**Background**

A regional hospital group moves pallets of linen, fluids and paper between its central store and ward lifts. Staff walk behind hand trucks for hours, mostly on the same few routes. The group is tendering for a driverless pallet truck that a walking operator can also take over and steer by a tiller. The maker plans 200 a year.

**Goals**

- Carry 1,500 kg, centred 600 mm from the fork heel and up to 100 mm off centre sideways.
- Lift the pallet's feet at least 90 mm off the floor within 5 s.
- Travel at 1.1 m/s or more with full load, and climb 3 % ramps.
- Stop within 0.8 m from full speed, laden, on a dry level floor.
- Find its way without changes to the building, with loads up to 1,600 mm high.
- Work an 8 hour shift, charging itself in pauses.
- Let one fitter reach wheel, gears and oil with hand tools, without a pit.

**Constraints**

- Pallets: 800 × 1,200 mm, open-bottomed, entered from the short side. Entry height is 100 mm, with a 145 mm centre block and a 227 mm opening on each side of it.
- With the tiller stowed: at most 2,100 mm long, 950 mm wide and 2,200 mm high. Mass with battery at most 500 kg, for the goods lifts.
- Turning radius at most 1.8 m.
- Indoors, dry, 5 to 40 °C, smooth concrete, people about.
- 48 V supply; operator's screen on a VESA 100 fixing.
- ISO 3691-4 for driverless trucks.
- A middle-priced product: cost counts, but after safety and upkeep.
- The maker is a general truck builder with sheet metal, machining, welding, moulding and paint shops, and the usual suppliers of castings, forgings, plastics, gears, heat treatment, hydraulics and electronics.

# The design

**What 1,500 kg does to a 400 kg truck**

I aim for about 400 kg, so 1,900 kg laden. Rolling resistance at 2 % is 1,900 × 9.81 × 0.02 = 373 N. A 3 % ramp brings it to 932 N.

The pallet leaves 100 mm of height, so the forks are 85 mm high when lowered. Each is 170 wide and stands 190 from the middle. That leaves 32 mm to the centre block and 24 mm to the outer one.

**Layout: who carries the load**

| Choice | Taken | Rejected | Why |
|---|---|---|---|
| Load | Rollers in the fork tips | Cantilevered forks | 14.7 kN × 0.6 m / 2 = 4.4 kN m per fork. On the plain fork section (11,400 mm³) that is 387 MPa, over S355's yield, and a counterweight breaks the mass limit |
| Drive | One driven, steered wheel and two sprung castors | Two wheels steered by speed difference | Two motors, gearboxes and brakes for a force that one set gives |
| Motor | Upright on the steering axis, standing still | On the turning wheel | Its cables would twist through ±180° |
| Lift | Hydraulic cylinder | Ball screw | 16 kN at 30 mm/s is 0.5 kW either way; a check valve holds the load without a screw's brake and thrust bearing |

**Lifting heel and tip together**

The fork frame hangs on two upper links and two lower levers, 200 mm between pivots. A 45 mm torsion tube ties the levers, so both forks rise together. Each lever's crank pushes a rod inside its fork. The rod swings a roller arm down, and the tip rises with the heel from 85 to 205 mm.

- **Cylinder:** load and forks weigh about 1,610 kg, or 15.8 kN. On a 40 mm bore that is 126 bar; the relief valve opens at 160. At 2.3 l/min, 120 mm takes 3.9 s.
- **Push rod:** each arm carries about 5.8 kN at 140 mm and is pushed at 33.5 mm, so the rod sees 24 kN. With the load 100 mm off centre, one side takes 76 % of it and the rod about 37 kN; I size for 40. A 30 mm bar, 868 mm between pins, buckles near 109 kN before its short necks are counted.
- **Pin between rod and arm:** with the load 100 mm off centre, a 16 mm pin would bend with 18,500 N × 14 mm / 398 mm³ = 650 MPa, close to its steel's yield. An 18 mm pin in larger arm eyes has 568 mm³, which brings the stress to 456 MPa. It is still to be tested.
- **Fork frame:** the rod pushes 190 mm from the middle, while the lever shaft is held in ribs centred at 232.5. This turns each fork outward with 24 × 0.0425 = 1.0 kN m, or 1.6 with the load 100 mm off centre. A 10 mm cross rib close over the torsion tube is there to take it; its stress and welds must still be worked out. An arch in the back plate keeps the plate's flexing away from the ends of the fork seams.

**Driving and steering through one gearbox**

| Axis | Needed | Given |
|---|---|---|
| Traction | 932 N on the ramp | 5 N m × 28 × 0.9 = 126 N m; on a 115 mm radius 1,096 N |
| Steering at rest | Under 100 N m: 7.0 kN × 0.6 × 85 mm / 4 | 1.27 × 35 × 6.15 × 0.9 = 246 N m |
| Lift | 15.8 kN | 18 kN rated, 20 kN at relief |

Spur gears of 21 and 84 teeth and a 7:1 bevel set make the 28:1. At 3,000 rpm the 230 mm wheel runs at 1.29 m/s.

A crossed roller bearing, 90 × 210 × 25, carries the turning gearbox. At its peak the steering pinion loads its shaft with 394 / 0.123 / cos 20° = 3.4 kN, against the reducer's 4 kN. Turning the gearbox also rolls the wheel through the gears, which the controller corrects.

A spring-applied 12 N m brake sits on the motor shaft: 12 × 28 / 0.115 = 2.9 kN at the floor, or 1.5 m/s².

**Seeing people and walls**

A navigation lidar tops the mast at 1,984 mm. A 1,600 mm load, raised, ends at 1,705 mm, below its beam. A safety scanner looks out through open slits in the skirt, over 215°. The bumper's safety edge stands ahead of it, and neither scanner nor guard reaches past the back of the edge, so neither keeps the edge from giving.

**Pieces and how 200 a year are made**

| Pieces | Material | Process and what it asks |
|---|---|---|
| Drive frame, skirt, mast, deck | S235 | Laser (the mast is sawn pipe), brake, weld, powder coat; pivots reamed after welding. Edges within reach, drawn square, are rounded to at least 0.5 mm before bending, as they would cut hands and shins |
| Forks, ribs, levers, arms | S355 | The same; 6 mm forks, 10 to 15 mm plates |
| Module plate, gear lid | S235 | Laser, then seats and recess milled |
| Gear housing | Cast iron | Sand cast; every form is round or oval about an axis in the parting plane, so it draws |
| Heavily loaded pins, wheel shaft | 42CrMo4 | Turned, induction hardened, ground |
| Traction spur gears | 16MnCr5 | Hobbed, case hardened |
| Ring gear, steering pinions | C45 | Hobbed, teeth induction hardened |
| Cover | ABS, 4 mm | Vacuum formed; 1.5° draft; an injection tool would not pay |
| Charging block | Acetal | Milled; copper posts take current and screw preload past the plastic |

Bought: motors, reducer, brake, bevel set, bearings, tyre, load rollers, castors, cylinder, power pack, battery, drives, safety controller, sensors, screen and tiller head.

**Cables across moving joints**

The gearbox carries no cable. The tiller's leads pass up its hollow spindle, with a 14 mm bore. The fork sensors' leads cross in a loop from the rear wall to the fork frame. The hose runs from the power pack to the cylinder barrel. The brake's coil is fed through two safety contacts in series, so either contact shuts the brake, whatever the drive does.

**Building and opening it**

1. Weld the inner frame and ream its pivots while the sides are open; then add walls and roof, and coat.
2. Build the drive module on the bench, setting preload and bevel backlash there, lift it in from below and fix it with eight M12 screws from above. The flag of its steering zero is an M6 × 12 screw, as an M6 × 10 could be mistaken for that length, which the mast uses.
3. Build the fork frame with its linkage, join it to the drive frame, and shim the pins.
4. Fit tiller, power pack, battery, panel and mast.
5. Fit skirt, lids and cover.

For service, two front screws and two hook screws free the cover. With its leads unplugged, four more free the skirt with its bumper and scanner, which lays wheel, steering gears, gear cover and oil plugs open. The spur gears' housing is screwed on under the slewing bearing, so for them and the bevel pinion the gearbox must come off.

**Check against the brief**

| Target | Verdict |
|---|---|
| 1,500 kg, 100 mm off centre | Cylinder and rods suffice by calculation; pins and frame to be tested. Tipping in turns with a high load must be worked out, and cornering speed set by it |
| Feet 90 mm clear in 5 s | Met: 105 mm, 3.9 s |
| 1.1 m/s; 3 % ramp | Met with the drive end leading: 1.29 m/s; 1,096 N against 932. Missed forks first when driverless: 0.3 m/s |
| Stop in 0.8 m | To be tested: 0.54 m once the brake bites, if the tyre grips 2.9 kN. Forks first by hand with a 1,600 mm high load, braking takes about 2 kN off the drive wheel: that distance needs its own sum, and a lower speed if it is too long |
| Navigation, 1,600 mm loads | Beam clears the load; navigation to be tested |
| 8 h shift | To be tested: 2.2 kWh allows 276 W on average; a full charge takes about an hour at 46 A. Docking by itself is to be tested too |
| Service by hand tools | Access met for wheel, oil, steering gears and crown wheel; changing the wheel needs a jack. Not shown for the spur gears and bevel pinion: a way for one fitter to lower the gearbox is needed |
| Pallet | Met: 15 mm in height, 24 mm at the tightest side |
| 2,100 × 950 × 2,200 mm | Met: 1,890 × 852 over the lifting eyes × 1,984 |
| 500 kg | Not shown: 400 kg is my aim; the pieces must be summed and the truck weighed |
| Turning radius 1.8 m | Met: 1.63 m forks lowered, 1.58 m raised |
| Indoor use, 5 to 40 °C | To be tested |
| 48 V, VESA 100 | Met |
| ISO 3691-4 | Missed: no safety scanner covers the fork end and the sides; to be tested and certified once they are covered |
| Middle price | Not costed |

**What I accept, and what must still change**

The model doesn't have two changes yet: the safety scanners for the fork end and both sides, and a way for one fitter to lower the gearbox.

- No safety scanner looks toward the forks, so driverless travel forks first or sideways is held to 0.3 m/s. That can still crush someone, so before release the truck needs safety scanners covering the fork end and both sides. Where they can sit clear of pallet and load, and whether they can see past a load on the forks, and so allow 1.1 m/s forks first, must still be worked out.
- Steering has no brake, so in a safety stop only friction in tyre and gears holds the wheel's angle. This stays open: if tests show the truck leaving its line as it brakes, the servo needs a brake.
- I estimate that each fork tip spreads about 5 mm at rated load, and that the gear housing's column sees about 93 MPa when braking in a turn. Both are still to be tested.

design.py (build123d, millimetres) builds the pieces and their assembly, and ends with product, the parts list, where each made piece names the folder of its shop programs. Part 1 of 6:

FILE: design.py
"""Driverless pallet truck with tiller, 1500 kg. x across, y from the cover's face toward the fork tips, z up."""

import math
from functools import cache

from build123d import *


# Body
HALF, DEPTH, DECK, SEAM = 370, 470, 790, 190  # SEAM: the cover's rear edge
SKIRT_LOW, SKIRT_TOP, SKIRT_T, CORNER = 45, 287, 5, 85
SHOULDER, WALL_TOP = 52, 700
WALL_T, REAR_T, ROOF_T, LID_T, BASE_T, LUG_T = 6, 8, 6, 3, 12, 12
ROOF_Z = DECK - LID_T
CEILING = ROOF_Z - ROOF_T
INNER, REAR = HALF - WALL_T, DEPTH - REAR_T
TONGUE_X, TONGUE_Y, CENTRE_X, CENTRE_Y, CENTRE_SEAM = 140, 120, 180, 329, 222
SLIT_X, SLIT_Y, SLIT_LOW, SLIT_TOP, SLIT_T = 105, 90, 105, 158, 3  # open recesses, through which the low scanner sees 215 degrees
STRIP_X, STRIP_END, STRIP_Z, STRIP_H = 254, 364, 232, 15
POCKET_X, POCKET_Y, POCKET_W, POCKET_L, POCKET_H, POCKET_T = -214, 404, 172, 72, 40, 1.5
WING_SCREWS = [(230, 222), (230, 340)]
TONGUE_SCREWS = [(x * s, y) for x, y in ((129, 142), (64, 159)) for s in (-1, 1)]
CENTRE_SCREWS = [(160 * s, 315) for s in (-1, 1)]
HAND_HOLES = [(-295, 241, -205, 321), (186, 241, 298, 321), (186, 360, 298, 448)]  # under the lids: battery, and the pump's valves and filler
STOP_Y, RESET_Y, MODE_Y, CONTROL_HOLE = 240, 380, 430, 22.3
EYE_Y, EYE_Z = 310, 653  # the truck is slung from both eyes and a strap round the forks
ISOLATOR = (-156, 238)
CHARGE_Y, CHARGE_Z, CHARGE_W, CHARGE_H, CHARGE_T = 310, 399, 90, 140, 25
CONTACT_W, CONTACT_H, CONTACT_T, CONTACT_PITCH, CHARGE_SCREW, CHARGE_SUNK = 26, 110, 6, 48, 45, 7
POST_D, COLLAR_D, COLLAR_H = 10, 16, 10  # terminal posts
SOCKET_Z, SOCKET_SCREW = 576, 32
HORN_Y, HORN_Z, HORN_SCREW, HORN_D, HORN_H = 385, 476, 40, 60, 24
SKIRT_LUG_T, SKIRT_SCREW_Z, SKIRT_SCREWS = 8, 324, (-11, 11)  # the skirt hangs on the castor posts

# Cover
COVER_T, COVER_R = 4, 10
COVER_GAP = 2  # between the trimmed rear edge and the frame
COVER_DRAFT = 1.5  # top and sides lean toward the face
COVER_FACE = SKIRT_T - COVER_T
CREASE, BROW, BROW_Z, BROW_BLENDS = 300, 72, 718, (55, 30)  # blends into the face and into the top
BOSS_LOW, BOSS_FOOT, BOSS_TOP, BOSS_RISE, BOSS_BROW, BOSS_BLEND = 604, 26, 102, 10, 772, 3
COVER_SCREW_X, COVER_SCREW_Z = 250, 300
HOOK_X, HOOK_Y, LID_SLOT = 200, 208, (212, 256)
HOOK_T, HOOK_LEAD, HOOK_SLOPE = 2.5, 14, 30

# Bumper and low scanner
BUMPER_HALF, BUMPER_FRONT, BUMPER_END, BUMPER_Z, BUMPER_R = 420, -100, 190, 73, 122
EDGE_W, EDGE_H, CARRIER_T, CARRIER_H = 32, 36, 6, 34
BRACKET_X, BRACKET_LOW, BRACKET_Z, BLOCK_Y, BLOCK_Z = 212, 58, 92, 172, 100
SCANNER_Z, SCANNER_PITCH, SCANNER_PLATE_T = 195, 48, 3
SCANNER_L, GUARD_L = 60, 64  # both end behind the back of the safety edge, which has its whole depth to give
EDGE_LEAD = 84  # height of the hole for the safety edge's lead
SCANNER_SCREWS, DOCK_SCREWS = [[(76 * s, z) for z in (63, 85)] for s in (1, -1)]
UPPER_SCREWS = [(57 * s, z) for s in (-1, 1) for z in (165, 206)]
DOCK_X, DOCK_W, DOCK_LOW, DOCK_TOP, DOCK_T, DOCK_LENS = -67, 36, 55, 112, 25, 102

# Drive module
STEER_Y, WHEEL_D, WHEEL_W, RIM_D = 225, 230, 85, 190
AXLE_Z = WHEEL_D / 2
MOUNT_Z, PLATE_T, PLATE_W, PLATE_L, PLATE_SHIFT = 337.5, 15, 310, 370, -20
FLOOR_Z = MOUNT_Z + BASE_T
MODULE_SCREWS = [(137.5 * i, PLATE_SHIFT + 167.5 * j) for i in (-1, 0, 1) for j in (-1, 0, 1) if i or j]
SLEW_D, SLEW_BORE, SLEW_H, SLEW_TRACK, SLEW_INNER, SLEW_OUTER, SLEW_HOLES, SLEW_SUNK = 210, 90, 25, 147.5, 112, 187, 12, 8.6  # RU148G
SLEW_SEAT, SLEW_PILOT, RELIEF_D, RELIEF_H, WAY_IN, VENT_AT = SLEW_D + 0.15, 3, 158, 4.5, 15, (-72, 0)
SLEW_Z = MOUNT_Z - PLATE_T + SLEW_PILOT - SLEW_H
RING_Z, RING_FACE, RING_TEETH, STEER_TEETH, STEER_MODULE, STEER_REDUCER = 277, 18.5, 123, 20, 2, 35
STEER_CENTRE, STEER_ANGLE = STEER_MODULE * (RING_TEETH + STEER_TEETH) / 2, 22
STEER_AT = (STEER_CENTRE * math.sin(math.radians(STEER_ANGLE)), -STEER_CENTRE * math.cos(math.radians(STEER_ANGLE)))
ENCODER_AT = (-STEER_AT[0], STEER_AT[1])
SERVO_D, SERVO_NOSE, SERVO_NOSE_L, SERVO_CIRCLE, SERVO_SHAFT_D, SERVO_KEY = 90, 68, 21, 80, 20, (6, 6, 28)
ENCODER_NOSE, ENCODER_CIRCLE, ENCODER_SHAFT_D, ENCODER_KEY = 40, 54, 14, (5, 5, 25)
ZERO_AT, ZERO_GAP = (0, -113), 7.5
MOTOR_W, MOTOR_H, MOTOR_SPIGOT, MOTOR_CIRCLE, MOTOR_FLANGE, SHAFT_D, SHAFT_L, BRAKE_SHAFT_D = 130, 143.5, 110, 145, 15, 22, 50, 14
BRAKE_D, BRAKE_H, BRAKE_CIRCLE, BRAKE_PLUG = 103, 43, 90, (0, -62, 25)
SPUR_MODULE, PINION_TEETH, GEAR_TEETH, BEVEL_RATIO = 1.5, 21, 84, 7
SPUR_CENTRE = SPUR_MODULE * (PINION_TEETH + GEAR_TEETH) / 2
GEAR_Z, GEAR_FACE = 250, 16
PINION_Z, PINION_L, PINION_HUB, INPUT_SEAL, SEAL_H = 248, 80, 38, 52, 7
MOTOR_KEY, CHIP_ROOM_D, CHIP_ROOM_L, PINION_SUNK = (6, 6, 32), 28.5, 8, 9
STEER_PINION_Z, STEER_FACE, STEER_PINION_L, STEER_HUB, ENCODER_HUB = 279, 18, 36, 34, 28
STUB_L, SHAFT_COLLAR, END_WASHER_RIM, END_WASHER_T, END_RECESS = 30, 2.5, 2, 4.5, 5  # shaft ends of steering servo and encoder
CENTRE_THREADS = {14: (5, 12.5), 20: (6, 16), 22: (8, 19)}  # DIN 332 D in a shaft's end: thread, its depth
GEAR_LID_T, GALLERY_D, BREATHER_AT = 6, 84, (-35.5, 0)  # air leaves by the gallery in the lid, the breather and the vent in the module plate
CASE_TOP, CASE_R, BOWL_R, DRUM_R, CASE_BACK, CASE_FACE, NOSE_X = RING_Z - GEAR_LID_T, 112, 79, 79, 45, 115, -10
CASE_CIRCLE, CASE_SCREWS, CASE_DOWELS = 196, (56, 112, 180, 248, 304), (82, 278)
HAUNCH = ((205, 67, 120), (240, 100, 140))  # z, depth and width of the column where it starts to spread, and under the bowl
BOWL_CIRCLE, BOWL_ANGLES, NUT_RECESS_D, NUT_RECESS_H = 145, (30, 330), 38, 4.5
GEAR_ROOM, PINION_ROOM, GEAR_FLOOR, CROWN_ROOM, CROWN_FLOOR = 132, 42, 247, 132, 56
UPPER_CUP, LOWER_CUP, OUTER_CUP, INNER_CUP, SEAL_X = 225, 203, 15, 42, -2  # the backs of the four bearing cups; both pairs stand back to back
BEVEL_D, SMALL_CUP, SMALL_TAPER, WHEEL_TAPER, PASSAGE_D, PASSAGE_Z = 25, 47, 15, 17, 40, 172  # 32005 and 32006
SMALL_SPACER_D, SMALL_SHOULDER, CONE_SPACER_D, CUP_SHOULDER = 30, 41, 35, 49  # abutments that clear the cages of 32005 and 32006
LOWER_CONE, UPPER_CONE = LOWER_CUP - SMALL_TAPER, UPPER_CUP + SMALL_TAPER  # the large faces of the bevel shaft's cones
CARTRIDGE_D, CARTRIDGE_LOW, CARTRIDGE_SEAT, CARTRIDGE_FLANGE, CARTRIDGE_T = 55, 190, 242, 90, 6
CARTRIDGE_CIRCLE, CARTRIDGE_ANGLES, CARTRIDGE_THREAD, CARTRIDGE_FLOOR = 72, (65, 115, 245, 295), 16, 186
SHIM_T, CROWN_SHIM, GEAR_SPACER_L, BEVEL_NUT_H = 0.5, 1, 3, 6
GEAR_HUB, GEAR_HUB_D, GEAR_KEY_L = GEAR_Z - UPPER_CONE - GEAR_SPACER_L, 40, 20
GEAR_COVER_CIRCLE, GEAR_COVER_T, SPIGOT_H, SPIGOT_BORE = 145, 8, 9, 112
O_RING_D, O_RING_CORD, O_RING_Z, O_RING_GROOVE, SQUEEZE = 126, 3, -4.5, 4, 0.2
DRAIN_AT, FILLER_Z = (0, -50), 256.5  # oil stands up to the filler, so the spur gear dips
FLANGE_X, HUB_WEB, HUB_CIRCLE, HUB_PILOT, SEAL_TRACK = -24, 14, 70, 50, 40
CROWN_X, CROWN_BACK, CROWN_HUB, CROWN_KEY, CROWN_KEY_L = INNER_CUP + WHEEL_TAPER + CROWN_SHIM, 104, 52, 80.5, 40
CASTOR_X, CASTOR_Y, CASTOR_D, CASTOR_H, CASTOR_TRAIL, PAD_T, POST_W, POST_WALL = 265, 145, 100, 145, 38, 12, 60, 5
CASTOR_PLATE_T, CASTOR_DROP, CASTOR_TRAVEL, CASTOR_HOUSING = 5, 17, 12, 44
CASTOR_SCREWS = [(40 * i, 30 * j) for i in (-1, 1) for j in (-1, 1)]

# Forks for 800 x 1200 pallets, and their linkage; pivots are (y, z) with the forks lowered
FORK_X, FORK_W, FORK_L, FORK_TOP, FORK_H, FORK_T, HEEL, NOSE_L = 190, 170, 1220, 85, 60, 6, 570, 160
BACK_T, BACK_TOP, RIB_X, HEEL_RIB_X, RIB_T, CROSS_RIBS = 10, 640, 225, 132, 15, (150, 630)
ARCH_TOP, ARCH_R = 125, 40  # in the back plate's lower edge, between the forks
BACK_Y, TIP, FORK_UNDER = HEEL - BACK_T, HEEL + FORK_L, FORK_TOP - FORK_T
LIFT, LEVER_L, CRANK_L, CRANK_ANGLE, LINK_RISE, LINK_X = 120, 200, 63, 44, 480, 100
CLEVIS, LINK_CLEVIS, LINK_T, TUBE_D, SIDE_PLAY = 26.5, 25, 20, 45, 0.8
LEVER_SHIM, ARM_SHIM, PIN_SHIM = 3, 1.5, 1  # packs of shim rings, picked at fitting to take up what welding, plate and coat stray
SHAFT_AT = (522, 100)
LEVER_AT = (SHAFT_AT[0] - math.sqrt(LEVER_L**2 - (LIFT / 2) ** 2), SHAFT_AT[1] + LIFT / 2)
CRANK_AT = (SHAFT_AT[0] - CRANK_L * math.sin(math.radians(CRANK_ANGLE)), SHAFT_AT[1] - CRANK_L * math.cos(math.radians(CRANK_ANGLE)))
LINK_FRONT, LINK_REAR = (LEVER_AT[0], LEVER_AT[1] + LINK_RISE), (SHAFT_AT[0], SHAFT_AT[1] + LINK_RISE)
ROLLER_D, ROLLER_W, TANDEM, BOGIE_X, BOGIE_T, AXLE_D, AXLE_SEAT = 80, 70, 100, 36, 8, 20, 4
ARM_AT, ARM_L, HORN_L, HORN_ANGLE, ARM_X = (1360, 30), 140, 36, 22, 45
HORN_AT = (ARM_AT[0] - HORN_L * math.sin(math.radians(HORN_ANGLE)), ARM_AT[1] + HORN_L * math.cos(math.radians(HORN_ANGLE)))
BOGIE_AT = (ARM_AT[0] + math.sqrt(ARM_L**2 - (ROLLER_D / 2 - ARM_AT[1]) ** 2), ROLLER_D / 2)
ROD_L, ROD_D, ROD_END_L, ROD_HEAD_L, ROD_SCREWED = math.dist(CRANK_AT, HORN_AT), 30, 77, 27.5, 27
ROD_THREAD, ROD_NECK, ROD_NECK_L, AXLE_THREAD = 50, 25, 110, 16
ROLLER_WINDOW, HORN_WINDOW, ROD_WINDOW = 102, 124, 24  # widths of the opening in a fork's top
STIFFENER_X = FORK_W / 2 - FORK_T - LUG_T
EXIT_AT, EXIT_D, EXIT_W, EXIT_LUG_T = (1680, 42), 50, 24, 15
CYLINDER_AT, CYLINDER_L = (430, 270), 295
RAM_AT = (CYLINDER_AT[0], CYLINDER_AT[1] + CYLINDER_L)
UPRIGHT_X = LINK_X + LINK_CLEVIS / 2
TIP_SENSOR_Z, PALLET_SENSOR, LIMIT_X, LIMIT_PROUD = 66, (-260, 112), 234, 16
WALL_RIB_X, MAST_SEAT_T = 100, 15
NOSE_SILL, NOSE_LINTEL, LINK_SILL, LINK_LINTEL = 375, 766, 540, 738  # windows in the rear wall
PIN_PLAY, BEARING_FIT, SLIP_FIT = 0.05, 0.01, 0.02  # running fits, k6 journals and g6 axles, all on the shaft
SEAT_FIT, CUP_FIT, TYRE_FIT = 0.015, 0.04, 0.2  # M7 seats of ball bearings, P7 seats of taper cups, and the press-on tyre
CUP_SEAT, SMALL_SEAT = 55 - CUP_FIT, SMALL_CUP - CUP_FIT  # 32006 and 32005
SLEEVE_PROUD = 0.1  # steel sleeves take the screws' preload off plastics
GROOVES = {16: (15.2, 1.1, 1), 18: (17, 1.3, 1.2), 20: (19, 1.3, 1.2), 25: (23.9, 1.3, 1.2), 30: (28.6, 1.6, 1.5)}  # DIN 471: groove, its width, ring
SHIM_D = {16: 22, 18: 25, 20: 28, 25: 35}  # DIN 988: outside diameter

# Tiller
SWIVEL_Y, TILT_AT, TILT, SWIVEL = 160, (100, 895), 80, 85
FOOT_Z, FOOT_T, CHEEK_X, CHEEK_T, CHEEK_FRONT, CHEEK_REAR, CHEEK_TOP = 794, 12, 46, 20, 46, 150, 935
APRON_T, APRON_H, APRON_SCREWS = 4, 56, (9, 42)
ARM_W, ARM_D, ARM_LOW, ARM_TOP, EAR_T, EAR_R = 60, 40, 930, 1110, 10, 40
GAS_X, GAS_LOW, GAS_HIGH, GAS_SLOT = 12, (66, 848), (108, 1046), 1006
GAS_L = math.dist(GAS_LOW, GAS_HIGH)
TILT_STOP, SWIVEL_STOP, SLEEVE_D, SLEEVE_LOW, BRIDGE_Z, SPINDLE_LOW = 27, 40, 45, 712, 730, 694
STOP_PIN_D, STOP_PIN_L, DETENT_AT, DETENT_BALL, DETENT_STROKE, DIMPLE_D, DIMPLE_PILOT = 16, 24, (-36, 139), 10, 3.5, 8, 3
TILT_PIN_D, STOP_ROOM, SPINDLE_D, SPINDLE_PLAY, SPINDLE_PROUD = 10, 0.8, 30, 0.1, 8  # the room and the play take up weld pull
CAM_R, DRIVING, POST_T = 46, (12, 70), 6  # the tilt switch lets the tiller drive between these angles
STANDING = (-12, 4)  # the cam of the upright switch, which is on only with the tiller at its upper stop
TILT_SWITCH, UPRIGHT_SWITCH = [(s * (ARM_W + EAR_T) / 2, TILT_AT[0] + CAM_R + 2, TILT_AT[1]) for s in (-1, 1)]
HEAD_SCREWS = [(-14, 1066), (-14, 1088)]
NECK_H, HEAD_PLUG_L, FLANK_SCREW_Z = 8, 54, 1088  # the head's neck continues the arm
TIE_SCREWS = [(-1, 820), (-1, 836), (1, 828)]  # side and height, on the switch posts; the ties that they hold are left to the cables
SLEEVE_TOP = FOOT_Z - 2

# Mast and head
MAST_Y, MAST_D, MAST_WALL, MAST_TOP, MAST_FOOT_T = 380, 76.1, 3.2, 1800, 10
MAST_SCREWS = [(100 * i, MAST_Y + j) for i in (-1, 1) for j in (-22, 42)]
SCREEN_W, SCREEN_H, SCREEN_T, SCREEN_Z, SCREEN_BACK, VESA = 258, 180, 40, 1511, 305, 100
HEAD_W, HEAD_L, HEAD_T = 220, 170, 6
HOOD_FOOT, HOOD_TOP, HOOD_H, HOOD_L, HOOD_T = 89, 68, 139, 160, 2
HOOD_SCREWS = [(101 * i, 65 * j) for i in (-1, 1) for j in (-1, 1)]
LIDAR_CIRCLE, LIDAR_TOP = 104, 1984
LAMP_Y, LAMP_T, LAMP_Z, LAMP_SCREW, LAMP_PORT = 300, 5, 1754, 38, (-40, 1782)
SIDE_Y, SIDE_X, SIDE_Z, SIDE_TILT = 348, 114, (1771, 1790), (-5, 13)  # left, right

# Electrics; a unit on the panel is x, z, width, height, depth, and its rows of sockets
PANEL_T, PANEL_SCREWS, SOCKET_ROW = 4, (385, 675), 19
PANEL_Y, HARNESS_Y = SEAM - PANEL_T, 120
TRACTION_DRIVE = (240, 422, 200, 110, 55, ("brake, CAN, STO, steering minus, converter minus, pump minus", "motor, encoder, logic, service, minus, plus"))
STEERING_DRIVE = (188, 530, 106, 80, 40, ("motor, CAN in, STO, plus", "encoder, CAN out, service, minus"))
CONTACTOR = (300, 520, 84, 56, 60, ("pump, in, coil", "drive, feedback, precharge"))
FUSE = (300, 580, 84, 50, 35, ("in, converter, precharge", "steering, main, spare"))
PRECHARGE = (164, 722, 64, 50, 35, ("coil", "out, in"))
CHARGE_CONTACTOR = (-111, 480, 70, 70, 65, ("battery plus, battery minus, coil", "plate plus, plate minus, feedback"))
SAFETY_RELAY = (298, 659, 96, 96, 60, ("left stop, precharge, mode, reset, right stop", "tilt, upright, belly, hydraulics, CAN",
                                       "charge coil, charge feedback, pilot, brake in, brake out", "supply, steering angle, wheel speed, brake switch, contactor",
                                       "scanner, edge, steering STO, traction STO, feedback"))
COMPUTER = (-36, 605, 136, 104, 50, ("left scanner, lidar, right scanner, screen, tiller, safety", "battery, swivel, docking, drives, board, supply"))
CONVERTER = (72, 605, 64, 100, 35, ("computer, board, safety", "drive, minus, plus"))
DUCT_X, DUCT_Y, LOOP_X, LOOP_Y, LOOP_Z = 190, 60, 58, 538, 510  # cable ways to the skirt and to the forks
LOOP_LOW = CROSS_RIBS[0] - 17  # the forks' cables part between cross rib and torsion tube
BOARD_SUPPLY, BOARD_SAFE = (-46, 0), (46, 14)  # plugs
BOARD_OUTPUTS, BOARD_INPUTS = [(14 * k - 30, 36) for k in range(6)], [(15 * k - 37.5, -36) for k in range(6)]
BATTERY_SOCKETS, BATTERY_SOCKET_Z = (-55, -20, 15, 50), 295  # charging, plus, minus and CAN
BOARD_AT, BOARD_W, BOARD_H, BOARD_T, STANDOFF, PLUG_H = (190, 645), 110, 90, 1.6, 8, 8
BOARD_HOLES = [(i * (BOARD_W / 2 - 5), j * (BOARD_H / 2 - 5)) for i in (-1, 1) for j in (-1, 1)]
BATTERY_X, BATTERY_W, BATTERY_L, BATTERY_H, LEDGE, LEDGE_H = -238, 175, 250, 335, 20, 32
CLAMP_X, CLAMP_Y, CLAMP_T, GUIDE_Y = (BATTERY_X - 40, BATTERY_X + 40), 160, 4, 290
PUMP_AT, PUMP_SCREWS = (240, 345), [(44 * i, 62 * j) for i in (-1, 1) for j in (-1, 1)]

X, Y, Z = (1, 0, 0), (0, 1, 0), (0, 0, 1)
LEFT, FRONT, DOWN = (-1, 0, 0), (0, -1, 0), (0, 0, -1)
SIDES = (-1, 1)
UP = (Align.CENTER, Align.CENTER, Align.MIN)
HANGING = (Align.CENTER, Align.CENTER, Align.MAX)
CUT = Mode.SUBTRACT
PITCH = {3: 0.5, 4: 0.7, 5: 0.8, 6: 1, 8: 1.25, 10: 1.5, 12: 1.75, 16: 2}


# Sketch and feature helpers


def polar(radius, angle):
    return radius * math.cos(math.radians(angle)), radius * math.sin(math.radians(angle))


def circle_of(diameter, count, start=0):
    return [polar(diameter / 2, start + 360 * k / count) for k in range(count)]


def closed(turns):
    """A face from (start, middle, end) arcs and (point,) corners, joined by lines."""
    edges = []
    for turn, following in zip(turns, turns[1:] + turns[:1]):
        if len(turn) == 3:
            edges.append(Edge.make_three_point_arc(*turn))
        if (turn[-1] - following[0]).length > 1e-6:
            edges.append(Edge.make_line(turn[-1], following[0]))
    return Face(Wire(edges))


def outline(*corners, mode=Mode.ADD):
    """A polygon; a corner (x, y, r) is rounded."""
    points, turns = [Vector(*c[:2]) for c in corners], []
    for k, corner in enumerate(corners):
        here = points[k]
        if len(corner) == 2:
            turns.append((here,))
            continue
        back, on = (points[k - 1] - here).normalized(), (points[(k + 1) % len(points)] - here).normalized()
        half, r = math.radians(back.get_angle(on)) / 2, corner[2]
        reach = r / math.tan(half)
        turns.append((here + back * reach, here + (back + on).normalized() * (r / math.sin(half) - r), here + on * reach))
    add(closed(turns), mode=mode)


def lobes(*circles):
    """The outline round circles (x, y, r), given anticlockwise; r = 0 is a corner."""
    normals, turns = [], []
    for a, b in zip(circles, circles[1:] + circles[:1]):
        normals.append(math.degrees(math.atan2(b[1] - a[1], b[0] - a[0]) - math.acos((a[2] - b[2]) / math.dist(a[:2], b[:2]))))
    for k, (x, y, r) in enumerate(circles):
        sweep = (normals[k] - normals[k - 1]) % 360
        turns.append(tuple(Vector(x, y) + Vector(*polar(r, normals[k - 1] + sweep * f)) for f in ((0, 0.5, 1) if r else (0,))))
    add(closed(turns))


def folded(points, thickness, radius):
    """The section of a bent sheet: one face follows the points, and the metal lies to their left."""
    line = [Vector(*p) for p in points]
    ways = [(b - a).normalized() for a, b in zip(line, line[1:])]
    near, far = [], []
    for k, p in enumerate(line):
        before, after = ways[max(k - 1, 0)], ways[min(k, len(ways) - 1)]
        q = p + Vector(0, 0, 1).cross(before + after) * (thickness / (1 + before.dot(after)))
        radii = [(radius + thickness,), (radius,)][:: 1 if before.cross(after).Z > 0 else -1] if 0 < k < len(ways) else [(), ()]
        near.append((p.X, p.Y, *radii[0]))
        far.append((q.X, q.Y, *radii[1]))
    outline(*near, *far[::-1])


def holes(diameter, *places):
    with Locations(*places):
        Circle(diameter / 2, mode=CUT)


def window(x0, y0, x1, y1, radius, mode=CUT):
    with Locations(((x0 + x1) / 2, (y0 + y1) / 2)):
        RectangleRounded(abs(x1 - x0), abs(y1 - y0), radius, mode=mode)


def stop_slot(centre, radius, start, sweep, pin_d, mode=CUT):
    """An arc that clears its pin at both flanks, and stops it at both ends."""
    short = math.degrees((STOP_ROOM - 0.1) / radius)
    r, first, last = pin_d / 2 + STOP_ROOM, start + short, start + sweep - short
    at = lambda reach, angle: Vector(*centre) + Vector(*polar(reach, angle))
    flank = lambda reach, a, b: tuple(at(reach, angle) for angle in (a, (a + b) / 2, b))
    end = lambda angle, way: (at(radius + way * r, angle), at(radius, angle) + Vector(*polar(r, angle + 90 * way)), at(radius - way * r, angle))
    add(closed([flank(radius + r, first, last), end(last, 1), flank(radius - r, last, first), end(first, -1)]), mode=mode)


def both(*half):
    """The corners of an outline from those of its right half."""
    return [*half, *[(-c[0], *c[1:]) for c in half[::-1]]]


def toward(point, way, x_dir=None):
    return Plane(origin=point, x_dir=x_dir or (Y if abs(way[0]) > 0.5 else X), z_dir=way).location


def across(x):
    """Places a plate drawn in (y, z), with its thickness toward +x."""
    return toward((x, 0, 0), X)


def facing(y):
    """Places a plate drawn in (x, z), with its thickness toward the front."""
    return toward((0, y, 0), FRONT)


def pair(x, thickness):
    """Left and right plate, their inner faces x from the middle."""
    return [across(-x - thickness), across(x)]


def bore(diameter, depth, *places):
    """Holes that go in against the z of their places."""
    with Locations(*places):
        Cylinder(diameter / 2, depth, align=HANGING, mode=CUT)


def tapped(diameter, depth, *places):
    bore(diameter, depth, *places)
    bore(round(diameter - PITCH[diameter] + 0.01, 1), depth + 2 * PITCH[diameter], *places)


def sunk(diameter, clear, depth, *places):
    """Holes for ISO 10642 screws."""
    with Locations(*places):
        CounterSinkHole(clear / 2, 1.12 * diameter, depth, counter_sink_angle=90)


def turned(outside, inside=None):
    """A round piece along z from its outer and inner contour, each as (diameter, z) from the bottom up."""
    inside = inside or [(0, outside[0][1]), (0, outside[-1][1])]
    with BuildPart() as piece:
        with BuildSketch(Plane.XZ):
            outline(*[(d / 2, z) for d, z in outside + inside[::-1]])
        revolve(axis=Axis.Z)
    return piece.part


def plain(diameter, low, high, edge=0.5):
    """A contour of one diameter with both edges broken; a negative edge for a bore."""
    return [(diameter - 2 * edge, low), (diameter, low + abs(edge)), (diameter, high - abs(edge)), (diameter - 2 * edge, high)]


def teeth(module, count):
    """An involute gear of 20 degrees, with a tooth on +x."""
    pitch, turns = module * count / 2, []
    base, tip, root = pitch * math.cos(math.radians(20)), pitch + module, pitch - 1.25 * module
    involute = lambda r: math.degrees(math.sqrt((r / base) ** 2 - 1) - math.acos(base / r))
    half = lambda r: 90 / count - math.degrees(0.04 * module / pitch) + involute(pitch) - involute(max(r, base))
    flank = (max(root, base), (max(root, base) + tip) / 2 - 0.2 * module, tip)
    for k in range(count):
        point = lambda r, side: Vector(*polar(r, 360 * k / count + side * half(r)))
        foot = [(point(root, -1),), (point(root, 1),)] if root < base else [None, None]
        turns += [t for t in (foot[0], tuple(point(r, -1) for r in flank), tuple(point(tip, s) for s in (-1, 0, 1)), tuple(point(r, 1) for r in flank[::-1]),
                              foot[1]) if t]
    add(closed(turns))


# Drive frame: one weldment


def make_base_plate():
    with BuildPart() as plate:
        with BuildSketch():
            outline(*both((285, 14, 20), (350, 85, 20), (350, SEAM), (INNER, SEAM), (INNER, REAR)))
            window(-92, 54, 92, 300, 12)  # motors
            holes(SERVO_D + 6, (STEER_AT[0], STEER_Y + STEER_AT[1]))
            window(-40, 396, 74, REAR + 20, 12)  # cylinder and hose
            holes(13.5, *[(x, STEER_Y + y) for x, y in MODULE_SCREWS])
            holes(36, (DUCT_X, DUCT_Y))  # cable way
            holes(8, *[(x, CLAMP_Y) for x in CLAMP_X])
            holes(8, *[(PUMP_AT[0] + x, PUMP_AT[1] + y) for x, y in PUMP_SCREWS])
        extrude(amount=BASE_T)
    return plate.part


def make_right_wall():
    with BuildPart() as wall:
        with BuildSketch():
            outline((SEAM, SKIRT_LOW), (DEPTH, SKIRT_LOW, 15), (DEPTH, WALL_TOP), (SEAM, WALL_TOP))
            holes(13, (EYE_Y, EYE_Z))
        extrude(amount=WALL_T)
    return wall.part


def make_left_wall():
    with BuildPart() as wall:
        add(make_right_wall())
        with BuildSketch():
            with Locations((CHARGE_Y, SOCKET_Z)):
                Circle(20.5)
            with Locations(*[(CHARGE_Y, CHARGE_Z + s * CHARGE_SCREW) for s in SIDES]):
                Circle(3)
            with Locations(*[(CHARGE_Y, SOCKET_Z + s * SOCKET_SCREW) for s in SIDES]):
                Circle(2.5)
            with Locations((CHARGE_Y, CHARGE_Z)):
                RectangleRounded(76, 32, 8)  # charging terminals
            with Locations(*[(HORN_Y + s * HORN_SCREW, HORN_Z) for s in SIDES]):
                Circle(3.3)
            with Locations((HORN_Y, HORN_Z), *[(HORN_Y + y, HORN_Z + z) for y, z in circle_of(28, 6)]):
                Circle(4)  # the horn sounds through these
        extrude(amount=WALL_T, mode=CUT)
    return wall.part


def make_rear_wall():
    with BuildPart() as wall:
        with BuildSketch():
            outline(*both((INNER, SKIRT_LOW), (INNER, CEILING - SHOULDER), (INNER - SHOULDER, CEILING)))
            for s in SIDES:
                window(s * (FORK_X - 32), 0, s * (FORK_X + 32), 255, 12)  # levers
                window(s * (LINK_X - 18), LINK_SILL, s * UPRIGHT_X, LINK_LINTEL, 6)  # upper links
            window(-32, NOSE_SILL, 32, NOSE_LINTEL, 10)  # lifting nose, and the barrel as it tilts; nose and links leave 25 mm for a finger, raised and lowered
            holes(24, (LOOP_X, LOOP_Z))  # fork cable
            holes(12, *[(LIMIT_X, SHAFT_AT[1] + z) for z in (0, LIFT)])  # M12 x 1
        extrude(amount=REAR_T)
    return wall.part


def stop_place(side, y=STOP_Y):
    """The middle of a shoulder, with z along its normal."""
    return toward((side * (HALF - SHOULDER / 2), y, ROOF_Z - SHOULDER / 2), (side * math.sqrt(0.5), 0, math.sqrt(0.5)))


def make_roof():
    with BuildPart() as roof:
        with BuildSketch(Plane.XZ.offset(-DEPTH)):
            folded(both((HALF, WALL_TOP), (HALF, ROOF_Z - SHOULDER), (HALF - SHOULDER, ROOF_Z)), ROOF_T, 6)
        extrude(amount=DEPTH - SEAM)
        with BuildSketch(Plane.XY.offset(CEILING)):
            outline(*both((TONGUE_X, TONGUE_Y, 5), (TONGUE_X, SEAM)))
        extrude(amount=ROOF_T)
        with BuildSketch(Plane.XY.offset(CEILING)):
            with Locations((POCKET_X, POCKET_Y)):
                RectangleRounded(POCKET_W + 6, POCKET_L + 6, 3)
            for corners in HAND_HOLES:
                window(*corners, 10, Mode.ADD)
            stop_slot((0, SWIVEL_Y), SWIVEL_STOP, 90 - SWIVEL, 2 * SWIVEL, STOP_PIN_D, Mode.ADD)
        extrude(amount=ROOF_T, mode=CUT)
        top = lambda *places: [(x, y, ROOF_Z) for x, y in places]
        bore(SLEEVE_D + 0.2, ROOF_T, *top((0, SWIVEL_Y)))
        bore(16, ROOF_T, *top(DETENT_AT))  # M16
        bore(56, ROOF_T, *top((0, MAST_Y)))
        bore(11, ROOF_T, *top(*MAST_SCREWS))
        bore(CONTROL_HOLE, ROOF_T, *top(ISOLATOR), *[stop_place(s) for s in SIDES], stop_place(1, RESET_Y), stop_place(1, MODE_Y))
        bore(6, ROOF_T, *top(*[(s * x, y) for x, y in WING_SCREWS for s in SIDES]))
        bore(5, ROOF_T, *top(*TONGUE_SCREWS, *CENTRE_SCREWS))
        bore(5.5, ROOF_T, *top(*[(s * HOOK_X, HOOK_Y) for s in SIDES]))
    return roof.part


def make_upright():
    with BuildPart() as plate:
        with BuildSketch():
            outline((SEAM, FLOOR_Z), (REAR, FLOOR_Z), (REAR, CEILING), (TONGUE_Y + 4, CEILING), (TONGUE_Y + 4, BRIDGE_Z - 12), (SEAM, BRIDGE_Z - 35, 12))
            window(235, 385, 442, 585, 25)
            window(235, 690, 430, 750, 20)
            holes(20, LINK_FRONT)
        extrude(amount=LUG_T)
        tapped(6, 14, *[toward((SEAM, z, LUG_T / 2), LEFT) for z in PANEL_SCREWS])
    return plate.part


def make_mast_seat():
    with BuildPart() as plate:
        with BuildSketch():
            outline(*both((UPRIGHT_X, 295), (UPRIGHT_X, 445)))
            holes(56, (0, MAST_Y))
            holes(10, *MAST_SCREWS)
        extrude(amount=MAST_SEAT_T)
    return plate.part


def make_hanger_lug():
    with BuildPart() as lug:
        with BuildSketch():
            lobes((*LINK_FRONT, 24), (LINK_FRONT[0] + 16, CEILING - MAST_SEAT_T, 0), (LINK_FRONT[0] - 32, CEILING - MAST_SEAT_T, 0))
            holes(20, LINK_FRONT)
        extrude(amount=LUG_T)
    return lug.part


def make_bridge():
    with BuildPart() as plate:
        with BuildSketch():
            Rectangle(2 * UPRIGHT_X, 70)
            holes(SLEEVE_D + 0.2, (0, 0))
        extrude(amount=8)
    return plate.part


def make_spindle_sleeve():
    return turned(plain(SLEEVE_D, SLEEVE_LOW, SLEEVE_TOP), plain(34, SLEEVE_LOW, SLEEVE_TOP, -1))


def make_lever_lug():
    with BuildPart() as lug:
        with BuildSketch():
            lobes((*LEVER_AT, 30), (LEVER_AT[0] + 100, MOUNT_Z, 0), (LEVER_AT[0] - 60, MOUNT_Z, 0))
            holes(23, LEVER_AT)
        extrude(amount=LINK_T)
    return lug.part


def make_cylinder_lug():
    with BuildPart() as lug:
        with BuildSketch():
            lobes((*CYLINDER_AT, 22), (REAR - 14, 80, 0), (REAR, 80, 0), (REAR, CYLINDER_AT[1] + 22, 0))
            holes(20, CYLINDER_AT)
        extrude(amount=LUG_T)
    return lug.part


def make_wall_rib():
    """Ties the rear wall, which the cylinder's lugs pull on, to the base plate."""
    with BuildPart() as rib:
        with BuildSketch():
            outline((REAR, 80), (REAR, MOUNT_Z), (REAR - 64, MOUNT_Z), (REAR - 64, 230), (REAR - 14, 80))
            holes(26, CYLINDER_AT)  # the reamer's way to the cylinder's lugs
        extrude(amount=LUG_T)
    return rib.part


def make_castor_post():
    with BuildPart() as post:
        with BuildSketch():
            RectangleRounded(POST_W, POST_W, 2 * POST_WALL)
            RectangleRounded(POST_W - 2 * POST_WALL, POST_W - 2 * POST_WALL, POST_WALL, mode=CUT)
        extrude(amount=MOUNT_Z - CASTOR_H - PAD_T)
        bore(8, POST_WALL, *[toward((x, -POST_W / 2, SKIRT_SCREW_Z - CASTOR_H - PAD_T), FRONT) for x in SKIRT_SCREWS])
    return post.part


def make_castor_pad():
    with BuildPart() as pad:
        with BuildSketch():
            RectangleRounded(104, 85, 8)
            holes(8, *CASTOR_SCREWS)
            holes(CASTOR_HOUSING + 2, (0, 0))
        extrude(amount=PAD_T)
    return pad.part


# Skirt, cover and deck; with the cover off, four screws free the skirt with bumper and scanner, and lay wheel, gears and oil plugs open


def make_skirt():
    with BuildPart() as skirt:
        with BuildSketch(Plane.XY.offset(SKIRT_LOW)):
            folded([(-HALF, SEAM), (-HALF, 0), (HALF, 0), (HALF, SEAM)], SKIRT_T, CORNER - SKIRT_T)
        extrude(amount=SKIRT_TOP - SKIRT_LOW)
        with BuildSketch(Plane.XY.offset(SLIT_LOW)):
            for s in SIDES:
                outline((s * SLIT_X, -1), (s * (HALF + 1), -1), (s * (HALF + 1), SLIT_Y), (s * SLIT_X, SLIT_Y))
        extrude(amount=SLIT_TOP - SLIT_LOW, mode=CUT)
        face = lambda *places: [toward((x, 0, z), FRONT) for x, z in places]
        bore(5, SKIRT_T, *face(*SCANNER_SCREWS, *DOCK_SCREWS, *UPPER_SCREWS, (-BRACKET_X, BRACKET_Z), (BRACKET_X, BRACKET_Z)))
        bore(9, SKIRT_T, *[toward((s * HALF, BLOCK_Y, BLOCK_Z), (s, 0, 0)) for s in SIDES])
        bore(11, SKIRT_T, *face(*[(s * SCANNER_PITCH / 2, SCANNER_Z) for s in SIDES]))  # clears the heads of the scanner's screws
        bore(16, SKIRT_T, *face((0, SCANNER_Z), (0, EDGE_LEAD)))  # scanner and bumper leads
        bore(8, SKIRT_T, *face(*[(s * (STRIP_X + 8), STRIP_Z) for s in SIDES]))  # lamp leads
    return skirt.part


def make_skirt_lug():
    """Ties a side of the skirt to the front of a castor post"""
    side, inner, top = HALF - SKIRT_T, CASTOR_X - POST_W / 2 + 8, SKIRT_SCREW_Z + 11
    with BuildPart() as lug:
        with BuildSketch():
            outline((side, SKIRT_TOP - 85), (side, SKIRT_TOP - 5), (CASTOR_X + POST_W / 2, top, 10), (inner, top, 5), (inner, SKIRT_TOP, 15))
            holes(9, *[(CASTOR_X + x, SKIRT_SCREW_Z) for x in SKIRT_SCREWS])
        extrude(amount=SKIRT_LUG_T / 2, both=True)
    return lug.part


SLIT_ENDS = [Vector(SLIT_X, SKIRT_T), Vector(HALF - SKIRT_T, SLIT_Y)]  # of the right slit's wall, which stands just behind the scanner's last beam
SLIT_WAY = (SLIT_ENDS[1] - SLIT_ENDS[0]).normalized()
SLIT_BACK = Vector(Z).cross(SLIT_WAY) * SLIT_T


def make_slit_wall():
    with BuildPart() as wall:
        with BuildSketch():
            Rectangle((SLIT_ENDS[1] - SLIT_ENDS[0]).length, SLIT_TOP - SLIT_LOW, align=(Align.MIN, Align.CENTER))
        extrude(amount=SLIT_T)
    return wall.part


def make_slit_ledge():
    """Floor and ceiling of a slit; they tie the skirt's lower band to the slit's wall."""
    inner, outer = SLIT_ENDS
    with BuildPart() as ledge:
        with BuildSketch():
            outline((inner.X, inner.Y), (outer.X, inner.Y, CORNER - SKIRT_T), *[(p.X, p.Y) for p in (outer, outer + SLIT_BACK, inner + SLIT_BACK)])
        extrude(amount=SLIT_T / 2, both=True)
    return ledge.part


def make_cover_tab():
    with BuildPart() as tab:
        with BuildSketch():
            outline((-20, -38), (20, -38), (20, 14, 6), (-20, 14, 6))
            holes(5, (0, 0))
        extrude(amount=SKIRT_T)
    return tab.part


def cover_top(y):
    return DECK - (SEAM - y) * math.tan(math.radians(COVER_DRAFT))


@cache
def cover_body(inset):
    """The cover's form as a solid, inset from its outer face; it runs on past the rear and lower edges."""
    r, rear, low, lean = COVER_R, SEAM + 30, SKIRT_TOP - 40, math.tan(math.radians(COVER_DRAFT))
    side = lambda y: HALF - r - (SEAM - y) * lean
    top = lambda y: cover_top(y) - r
    with BuildPart() as core:
        with BuildSketch(Plane.XY.offset(low)):
            crease, corner = Vector(CREASE - 2, COVER_FACE + r), Vector(side(32), 32)
            ahead = crease + (crease - corner) * 0.2
            outline(*both((ahead.X, ahead.Y), (corner.X, corner.Y, 78), (side(rear), rear)))
        extrude(amount=DECK - low)
        with BuildSketch(Plane.YZ):
            outline((crease.Y, low), (rear, low), (rear, top(rear)), (BROW + 4, top(BROW + 4), BROW_BLENDS[1] - r), (crease.Y, BROW_Z - 4, BROW_BLENDS[0] - r))
        extrude(amount=HALF, both=True, mode=Mode.INTERSECT)
        for s in SIDES:
            split(bisect_by=Plane((s * (HALF - SHOULDER / 2 - 0.707 * r), SEAM, ROOF_Z - SHOULDER / 2 - 0.707 * r), z_dir=(s, -2 * lean, 1)), keep=Keep.BOTTOM)
        offset(amount=r - inset, kind=Kind.ARC)
    with BuildPart() as boss:
        for y, grow in ((COVER_FACE - BOSS_RISE + r, 0), (110, 28)):
            with BuildSketch(Plane.XZ.offset(-y)):
                outline(*both((BOSS_FOOT - r + grow * 0.6, BOSS_LOW + r - grow), (BOSS_TOP - r + grow, DECK)))
        loft()
        with BuildSketch(Plane.YZ):
            outline((-20, low), (rear, low), (rear, top(rear) - 1), (30, top(30) - 1), (-20, BOSS_BROW - 18))
        extrude(amount=HALF, both=True, mode=Mode.INTERSECT)
        offset(amount=r - inset, kind=Kind.ARC)
    body = core.part + boss.part
    return body.fillet(BOSS_BLEND + inset, new_edges(core.part, boss.part, combined=body))


def make_cover():
    with BuildPart() as cover:
        add(cover_body(0))
        add(cover_body(COVER_T), mode=CUT)
        split(bisect_by=Plane.XY.offset(SKIRT_TOP + 0.5), keep=Keep.TOP)
        split(bisect_by=Plane.XZ.offset(COVER_GAP - SEAM), keep=Keep.TOP)
        with BuildSketch(Plane.XY.offset(DECK - 20)):
            outline(*both((TONGUE_X + 2, TONGUE_Y - 2, 6), (TONGUE_X + 2, SEAM + 10)))
        extrude(amount=30, mode=CUT)
        bore(7.2, 10, *[toward((s * COVER_SCREW_X, 0, COVER_SCREW_Z), FRONT) for s in SIDES])
    return cover.part


HOOK_BEND = 168  # where the hook's leg turns up to follow the cover


def make_cover_hook():
    """Bonded under the cover's top; its other leg slides under the roof, led in by its sloping tip."""
    under = lambda y: cover_top(y) - COVER_T - 0.05
    knee, (ahead, drop) = HOOK_Y + 15, polar(HOOK_LEAD, HOOK_SLOPE)
    with BuildPart() as hook:
        with BuildSketch(Plane.YZ):
            folded([(knee + ahead, CEILING - drop), (knee, CEILING), (HOOK_BEND + 14, CEILING), (HOOK_BEND, under(HOOK_BEND)), (HOOK_BEND - 45, under(HOOK_BEND - 45))],
                   HOOK_T, 3)
        extrude(amount=14, both=True)
        bore(6.4, 3, (0, HOOK_Y, CEILING))  # self-clinching nut M5
    return hook.part


def make_right_lid():
    with BuildPart() as lid:
        with BuildSketch():
            edge = HALF - SHOULDER - 2
            outline((CENTRE_X + 1, SEAM), (edge, SEAM, 2), (edge, DEPTH, 2), (120, DEPTH, 2), (120, CENTRE_Y + 1, 2), (CENTRE_X + 1, CENTRE_Y + 1, 2))
            holes(6.6, *WING_SCREWS)
            holes(12, (HOOK_X, HOOK_Y))  # clears the head of the cover's screw
            with Locations((sum(LID_SLOT) / 2, HOOK_Y)):
                SlotOverall(LID_SLOT[1] - LID_SLOT[0], 8, mode=CUT)
        extrude(amount=LID_T)
    return lid.part


def make_left_lid():
    with BuildPart() as lid:
        add(mirror(make_right_lid(), Plane.YZ, mode=Mode.PRIVATE))
        with BuildSketch():
            with Locations((POCKET_X, POCKET_Y)):
                RectangleRounded(POCKET_W - 4, POCKET_L - 4, 4)
        extrude(amount=LID_T, mode=CUT)
    return lid.part


def make_pocket():
    with BuildPart() as pocket:
        with BuildSketch(Plane.YZ):
            folded([(-POCKET_L / 2, 0), (-POCKET_L / 2, -POCKET_H), (POCKET_L / 2, -POCKET_H), (POCKET_L / 2, 0)], POCKET_T, 2)
        extrude(amount=POCKET_W / 2, both=True)
    return pocket.part


def make_pocket_end():
    with BuildPart() as end:
        with BuildSketch():
            outline(*both((POCKET_L / 2, -POCKET_H, 3.5), (POCKET_L / 2, 0)))
        extrude(amount=POCKET_T)
    return end.part


def make_tiller_plate():
    with BuildPart() as plate:
        with BuildSketch():
            outline(*both((TONGUE_X, TONGUE_Y, 5), (TONGUE_X, SEAM, 2), (CENTRE_X, SEAM), (CENTRE_X, CENTRE_SEAM - 0.5)))
            holes(SLEEVE_D + 2, (0, SWIVEL_Y))
            with Locations((0, SWIVEL_Y)):
                SlotArc(CenterArc((0, 0), SWIVEL_STOP, 90 - SWIVEL, 2 * SWIVEL), STOP_PIN_D + 3, mode=CUT)
            holes(17, DETENT_AT)
            holes(5.5, *TONGUE_SCREWS)
        extrude(amount=LID_T)
    return plate.part


def make_centre_panel():
    with BuildPart() as panel:
        with BuildSketch():
            outline(*both((CENTRE_X, CENTRE_SEAM + 0.5), (CENTRE_X, CENTRE_Y, 2)))
            holes(5.5, *CENTRE_SCREWS)
            holes(CONTROL_HOLE, ISOLATOR)
        extrude(amount=LID_T)
    return panel.part


# Bumper, low scanner and charging block

CARRIER_X, CARRIER_Y = BUMPER_HALF - EDGE_W, BUMPER_FRONT + EDGE_W

def make_bumper_carrier():
    with BuildPart() as carrier:
        with BuildSketch():
            folded([(-CARRIER_X, BUMPER_END), (-CARRIER_X, CARRIER_Y), (CARRIER_X, CARRIER_Y), (CARRIER_X, BUMPER_END)], CARRIER_T, BUMPER_R - EDGE_W - CARRIER_T)
        extrude(amount=CARRIER_H / 2, both=True)
        bore(8, CARRIER_T, toward((0, CARRIER_Y, 0), FRONT))  # the edge's lead
    return carrier.part


def make_bumper_bracket():
    with BuildPart() as bracket:
        with BuildSketch(Plane.YZ):
            folded([(CARRIER_Y + CARRIER_T, BRACKET_LOW), (0, BRACKET_LOW), (0, BRACKET_Z + 11)], CARRIER_T, 6)
        extrude(amount=17, both=True)
        bore(5.5, CARRIER_T, toward((0, 0, BRACKET_Z), Y))
    return bracket.part


def make_bumper_block():
    with BuildPart() as block:
        with BuildSketch():
            outline((-17, -42), (17, -42), (17, 15, 5), (-17, 15, 5))
            holes(8, (0, 0))
        extrude(amount=CARRIER_X - CARRIER_T - HALF)
    return block.part


def make_scanner_plate():
    with BuildPart() as plate:
        with BuildSketch():
            outline(*both((88, 53, 5), (88, 97, 5), (68, 97, 3), (68, 224, 6)))
            holes(5.5, *SCANNER_SCREWS, *DOCK_SCREWS, *UPPER_SCREWS, *[(s * SCANNER_PITCH / 2, SCANNER_Z) for s in SIDES])
            holes(19, (0, SCANNER_Z), (0, EDGE_LEAD))
        extrude(amount=SCANNER_PLATE_T)
    return plate.part


def make_scanner_guard():
    with BuildPart() as guard:
        with BuildSketch():
            outline(*both((36, -GUARD_L, 5), (36, 0)))
        extrude(amount=8)
    return guard.part


CONTACT_SUNK = CONTACT_T - 1
POST_L = CHARGE_T - CONTACT_SUNK + SLEEVE_PROUD


def make_charging_block():
    with BuildPart() as block:
        Box(CHARGE_W, CHARGE_H, CHARGE_T, align=UP)
        with BuildSketch(Plane.XY.offset(CHARGE_T)):
            with GridLocations(CONTACT_PITCH, 0, 2, 1):
                RectangleRounded(CONTACT_W + 0.4, CONTACT_H + 0.4, 6.2)
        extrude(amount=-CONTACT_SUNK, mode=CUT)
        bore(POST_D + 0.2, CHARGE_T, *[(s * CONTACT_PITCH / 2, 0, CHARGE_T) for s in SIDES])
        bore(8.2, CHARGE_T, *[(0, s * CHARGE_SCREW, CHARGE_T) for s in SIDES])
        bore(12, CHARGE_SUNK, *[(0, s * CHARGE_SCREW, CHARGE_T) for s in SIDES])
    return block.part


def make_charging_plate():
    with BuildPart() as plate:
        with BuildSketch():
            RectangleRounded(CONTACT_W, CONTACT_H, 6)
        extrude(amount=CONTACT_T)
        sunk(6, 6.6, CONTACT_T, (0, 0, CONTACT_T))
    return plate.part


def make_terminal_post():
    """Takes the screw's preload and the current past the plastic, and brings the lug in clear of the wall"""
    return turned([*plain(COLLAR_D, -COLLAR_H, 0), (POST_D, 0), (POST_D, POST_L - 0.3), (POST_D - 0.6, POST_L)], [(6.6, -COLLAR_H), (6.6, POST_L)])


# Electrical panel and battery clamps

PANEL_UNITS = (TRACTION_DRIVE, STEERING_DRIVE, CONTACTOR, FUSE, PRECHARGE, CHARGE_CONTACTOR, SAFETY_RELAY, COMPUTER, CONVERTER)


def unit_screws(unit):
    x, z, w, h, *_ = unit
    return [(x + s * (w / 2 - 5), z + s * (h / 2 - 15)) for s in SIDES]


def make_panel():
    with BuildPart() as panel:
        with BuildSketch():
            outline((-130, 365, 5), (-98, 365, 5), (-98, 440, 10), (-72, 440, 5), (-72, 540, 10), (102, 540, 10), (102, 365, 5), (350, 365, 5), (350, 710, 5),
                    (198, 710, 5), (198, 750, 5), (130, 750, 5), (130, 686, 5), (-130, 686, 5), (-130, 520, 5), (-148, 520, 5), (-148, 440, 5), (-130, 440, 5))
            holes(6.6, *[(s * (UPRIGHT_X + LUG_T / 2), z) for s in SIDES for z in PANEL_SCREWS])
            holes(4, *[p for unit in PANEL_UNITS for p in unit_screws(unit)])
            holes(3, *[(BOARD_AT[0] + x, BOARD_AT[1] + z) for x, z in BOARD_HOLES])
        extrude(amount=PANEL_T)
    return panel.part


def make_io_board():
    with BuildPart() as board:
        with BuildSketch():
            Rectangle(BOARD_W, BOARD_H)
            holes(3.2, *BOARD_HOLES)
        extrude(amount=BOARD_T)
    return board.part


def make_battery_guide():
    with BuildPart() as guide:
        with BuildSketch():
            outline(*both((60, 0), (60, 10), (48, 22)))
        extrude(amount=LUG_T)
    return guide.part


def make_battery_clamp():
    step = REAR - BATTERY_L - LEDGE - CLAMP_Y - CLAMP_T - 4
    with BuildPart() as clamp:
        with BuildSketch(Plane.YZ):
            folded([(-14, 0), (step + CLAMP_T, 0), (step + CLAMP_T, LEDGE_H), (step + LEDGE + 6, LEDGE_H)], CLAMP_T, 4)
        extrude(amount=20, both=True)
        bore(9, CLAMP_T, (0, 0, CLAMP_T))
    return clamp.part


# Drive module, drawn about the steering axis


INNER_SCREWS, OUTER_SCREWS = [circle_of(d, SLEW_HOLES, 180 / SLEW_HOLES) for d in (SLEW_INNER, SLEW_OUTER)]
SERVO_SCREWS = [(STEER_AT[0] + x, STEER_AT[1] + y) for x, y in circle_of(SERVO_CIRCLE, 4, 45 + STEER_ANGLE)]
ENCODER_SCREWS = [(ENCODER_AT[0] + x, ENCODER_AT[1] + y) for x, y in circle_of(ENCODER_CIRCLE, 4, 45)]


def make_module_plate():
    with BuildPart() as plate:
        with BuildSketch():
            with Locations((0, PLATE_SHIFT)):
                RectangleRounded(PLATE_W, PLATE_L, 8)
            holes(MOTOR_SPIGOT, (0, 0))
            holes(WAY_IN, *INNER_SCREWS)  # for the inner ring's screws
            holes(SERVO_NOSE, STEER_AT)
            holes(ENCODER_NOSE, ENCODER_AT)
            holes(12, *MODULE_SCREWS, ZERO_AT)
            holes(8, *OUTER_SCREWS, *circle_of(MOTOR_CIRCLE, 4, 45))
            holes(6.6, *SERVO_SCREWS, VENT_AT)
            holes(5.5, *ENCODER_SCREWS)
        extrude(amount=PLATE_T)
        Cylinder(SLEW_SEAT / 2, SLEW_PILOT, align=UP, mode=CUT)  # centres the outer ring on the motor's seat within 0.08
        Cylinder(RELIEF_D / 2, RELIEF_H, align=UP, mode=CUT)  # clears the turning ring
    return plate.part


RING_BOSS = SLEW_Z - RING_Z
RING_TOP = RING_BOSS + 4


def make_ring_gear():
    with BuildPart() as gear:
        with BuildSketch():
            teeth(STEER_MODULE, RING_TEETH)
        extrude(amount=RING_FACE)
        Cylinder(68, RING_BOSS, align=UP)
        add(turned([(SLEW_BORE - PIN_PLAY, 0), *plain(SLEW_BORE - PIN_PLAY, 0, RING_TOP)[2:]]))
        seat = RING_TOP - SEAL_H
        add(turned([(PINION_ROOM, 0), (PINION_ROOM, seat), (INPUT_SEAL, seat), *plain(INPUT_SEAL, 0, RING_TOP, -0.5)[2:]]), mode=CUT)  # H8 for the lip seal
        bore(8, RING_BOSS, *[(x, y, RING_BOSS) for x, y in INNER_SCREWS])
        bore(10, RING_TOP, (*BREATHER_AT, RING_TOP))  # M10 x 1
        screws = [(*polar(CASE_CIRCLE / 2, a), RING_FACE) for a in CASE_SCREWS]
        bore(11, RING_FACE, *screws)
        bore(18, 10.5, *screws)
        bore(10, RING_FACE, *[(*polar(CASE_CIRCLE / 2, a), RING_FACE) for a in CASE_DOWELS])
        bore(6, RING_FACE, (*ZERO_AT, RING_FACE))  # a screw's head is the zero switch's flag
    return gear.part


GEAR_LID_SCREWS = [(SPUR_CENTRE + x, y) for x, y in (polar(BOWL_CIRCLE / 2, a) for a in BOWL_ANGLES)]


def make_gear_lid():
    with BuildPart() as lid:
        with BuildSketch():
            Circle(CASE_R)
            with Locations((SPUR_CENTRE, 0)):
                Circle(BOWL_R + 3)
            holes(GALLERY_D, (0, 0))
            holes(11, *[polar(CASE_CIRCLE / 2, a) for a in CASE_SCREWS + CASE_DOWELS])
        extrude(amount=GEAR_LID_T)
        bore(NUT_RECESS_D, NUT_RECESS_H, toward((SPUR_CENTRE, 0, 0), DOWN))  # clears the bevel shaft's nut; blind, to keep the oil in
        sunk(6, 6.6, GEAR_LID_T, *[(x, y, GEAR_LID_T) for x, y in GEAR_LID_SCREWS])
    return lid.part


AXLE, FILLER = toward((0, 0, AXLE_Z), X), toward((SPUR_CENTRE + BOWL_R, 0, FILLER_Z), X)
CARTRIDGE_SCREWS, CARTRIDGE_TOP = [polar(CARTRIDGE_CIRCLE / 2, a) for a in CARTRIDGE_ANGLES], CARTRIDGE_SEAT + SHIM_T + CARTRIDGE_T
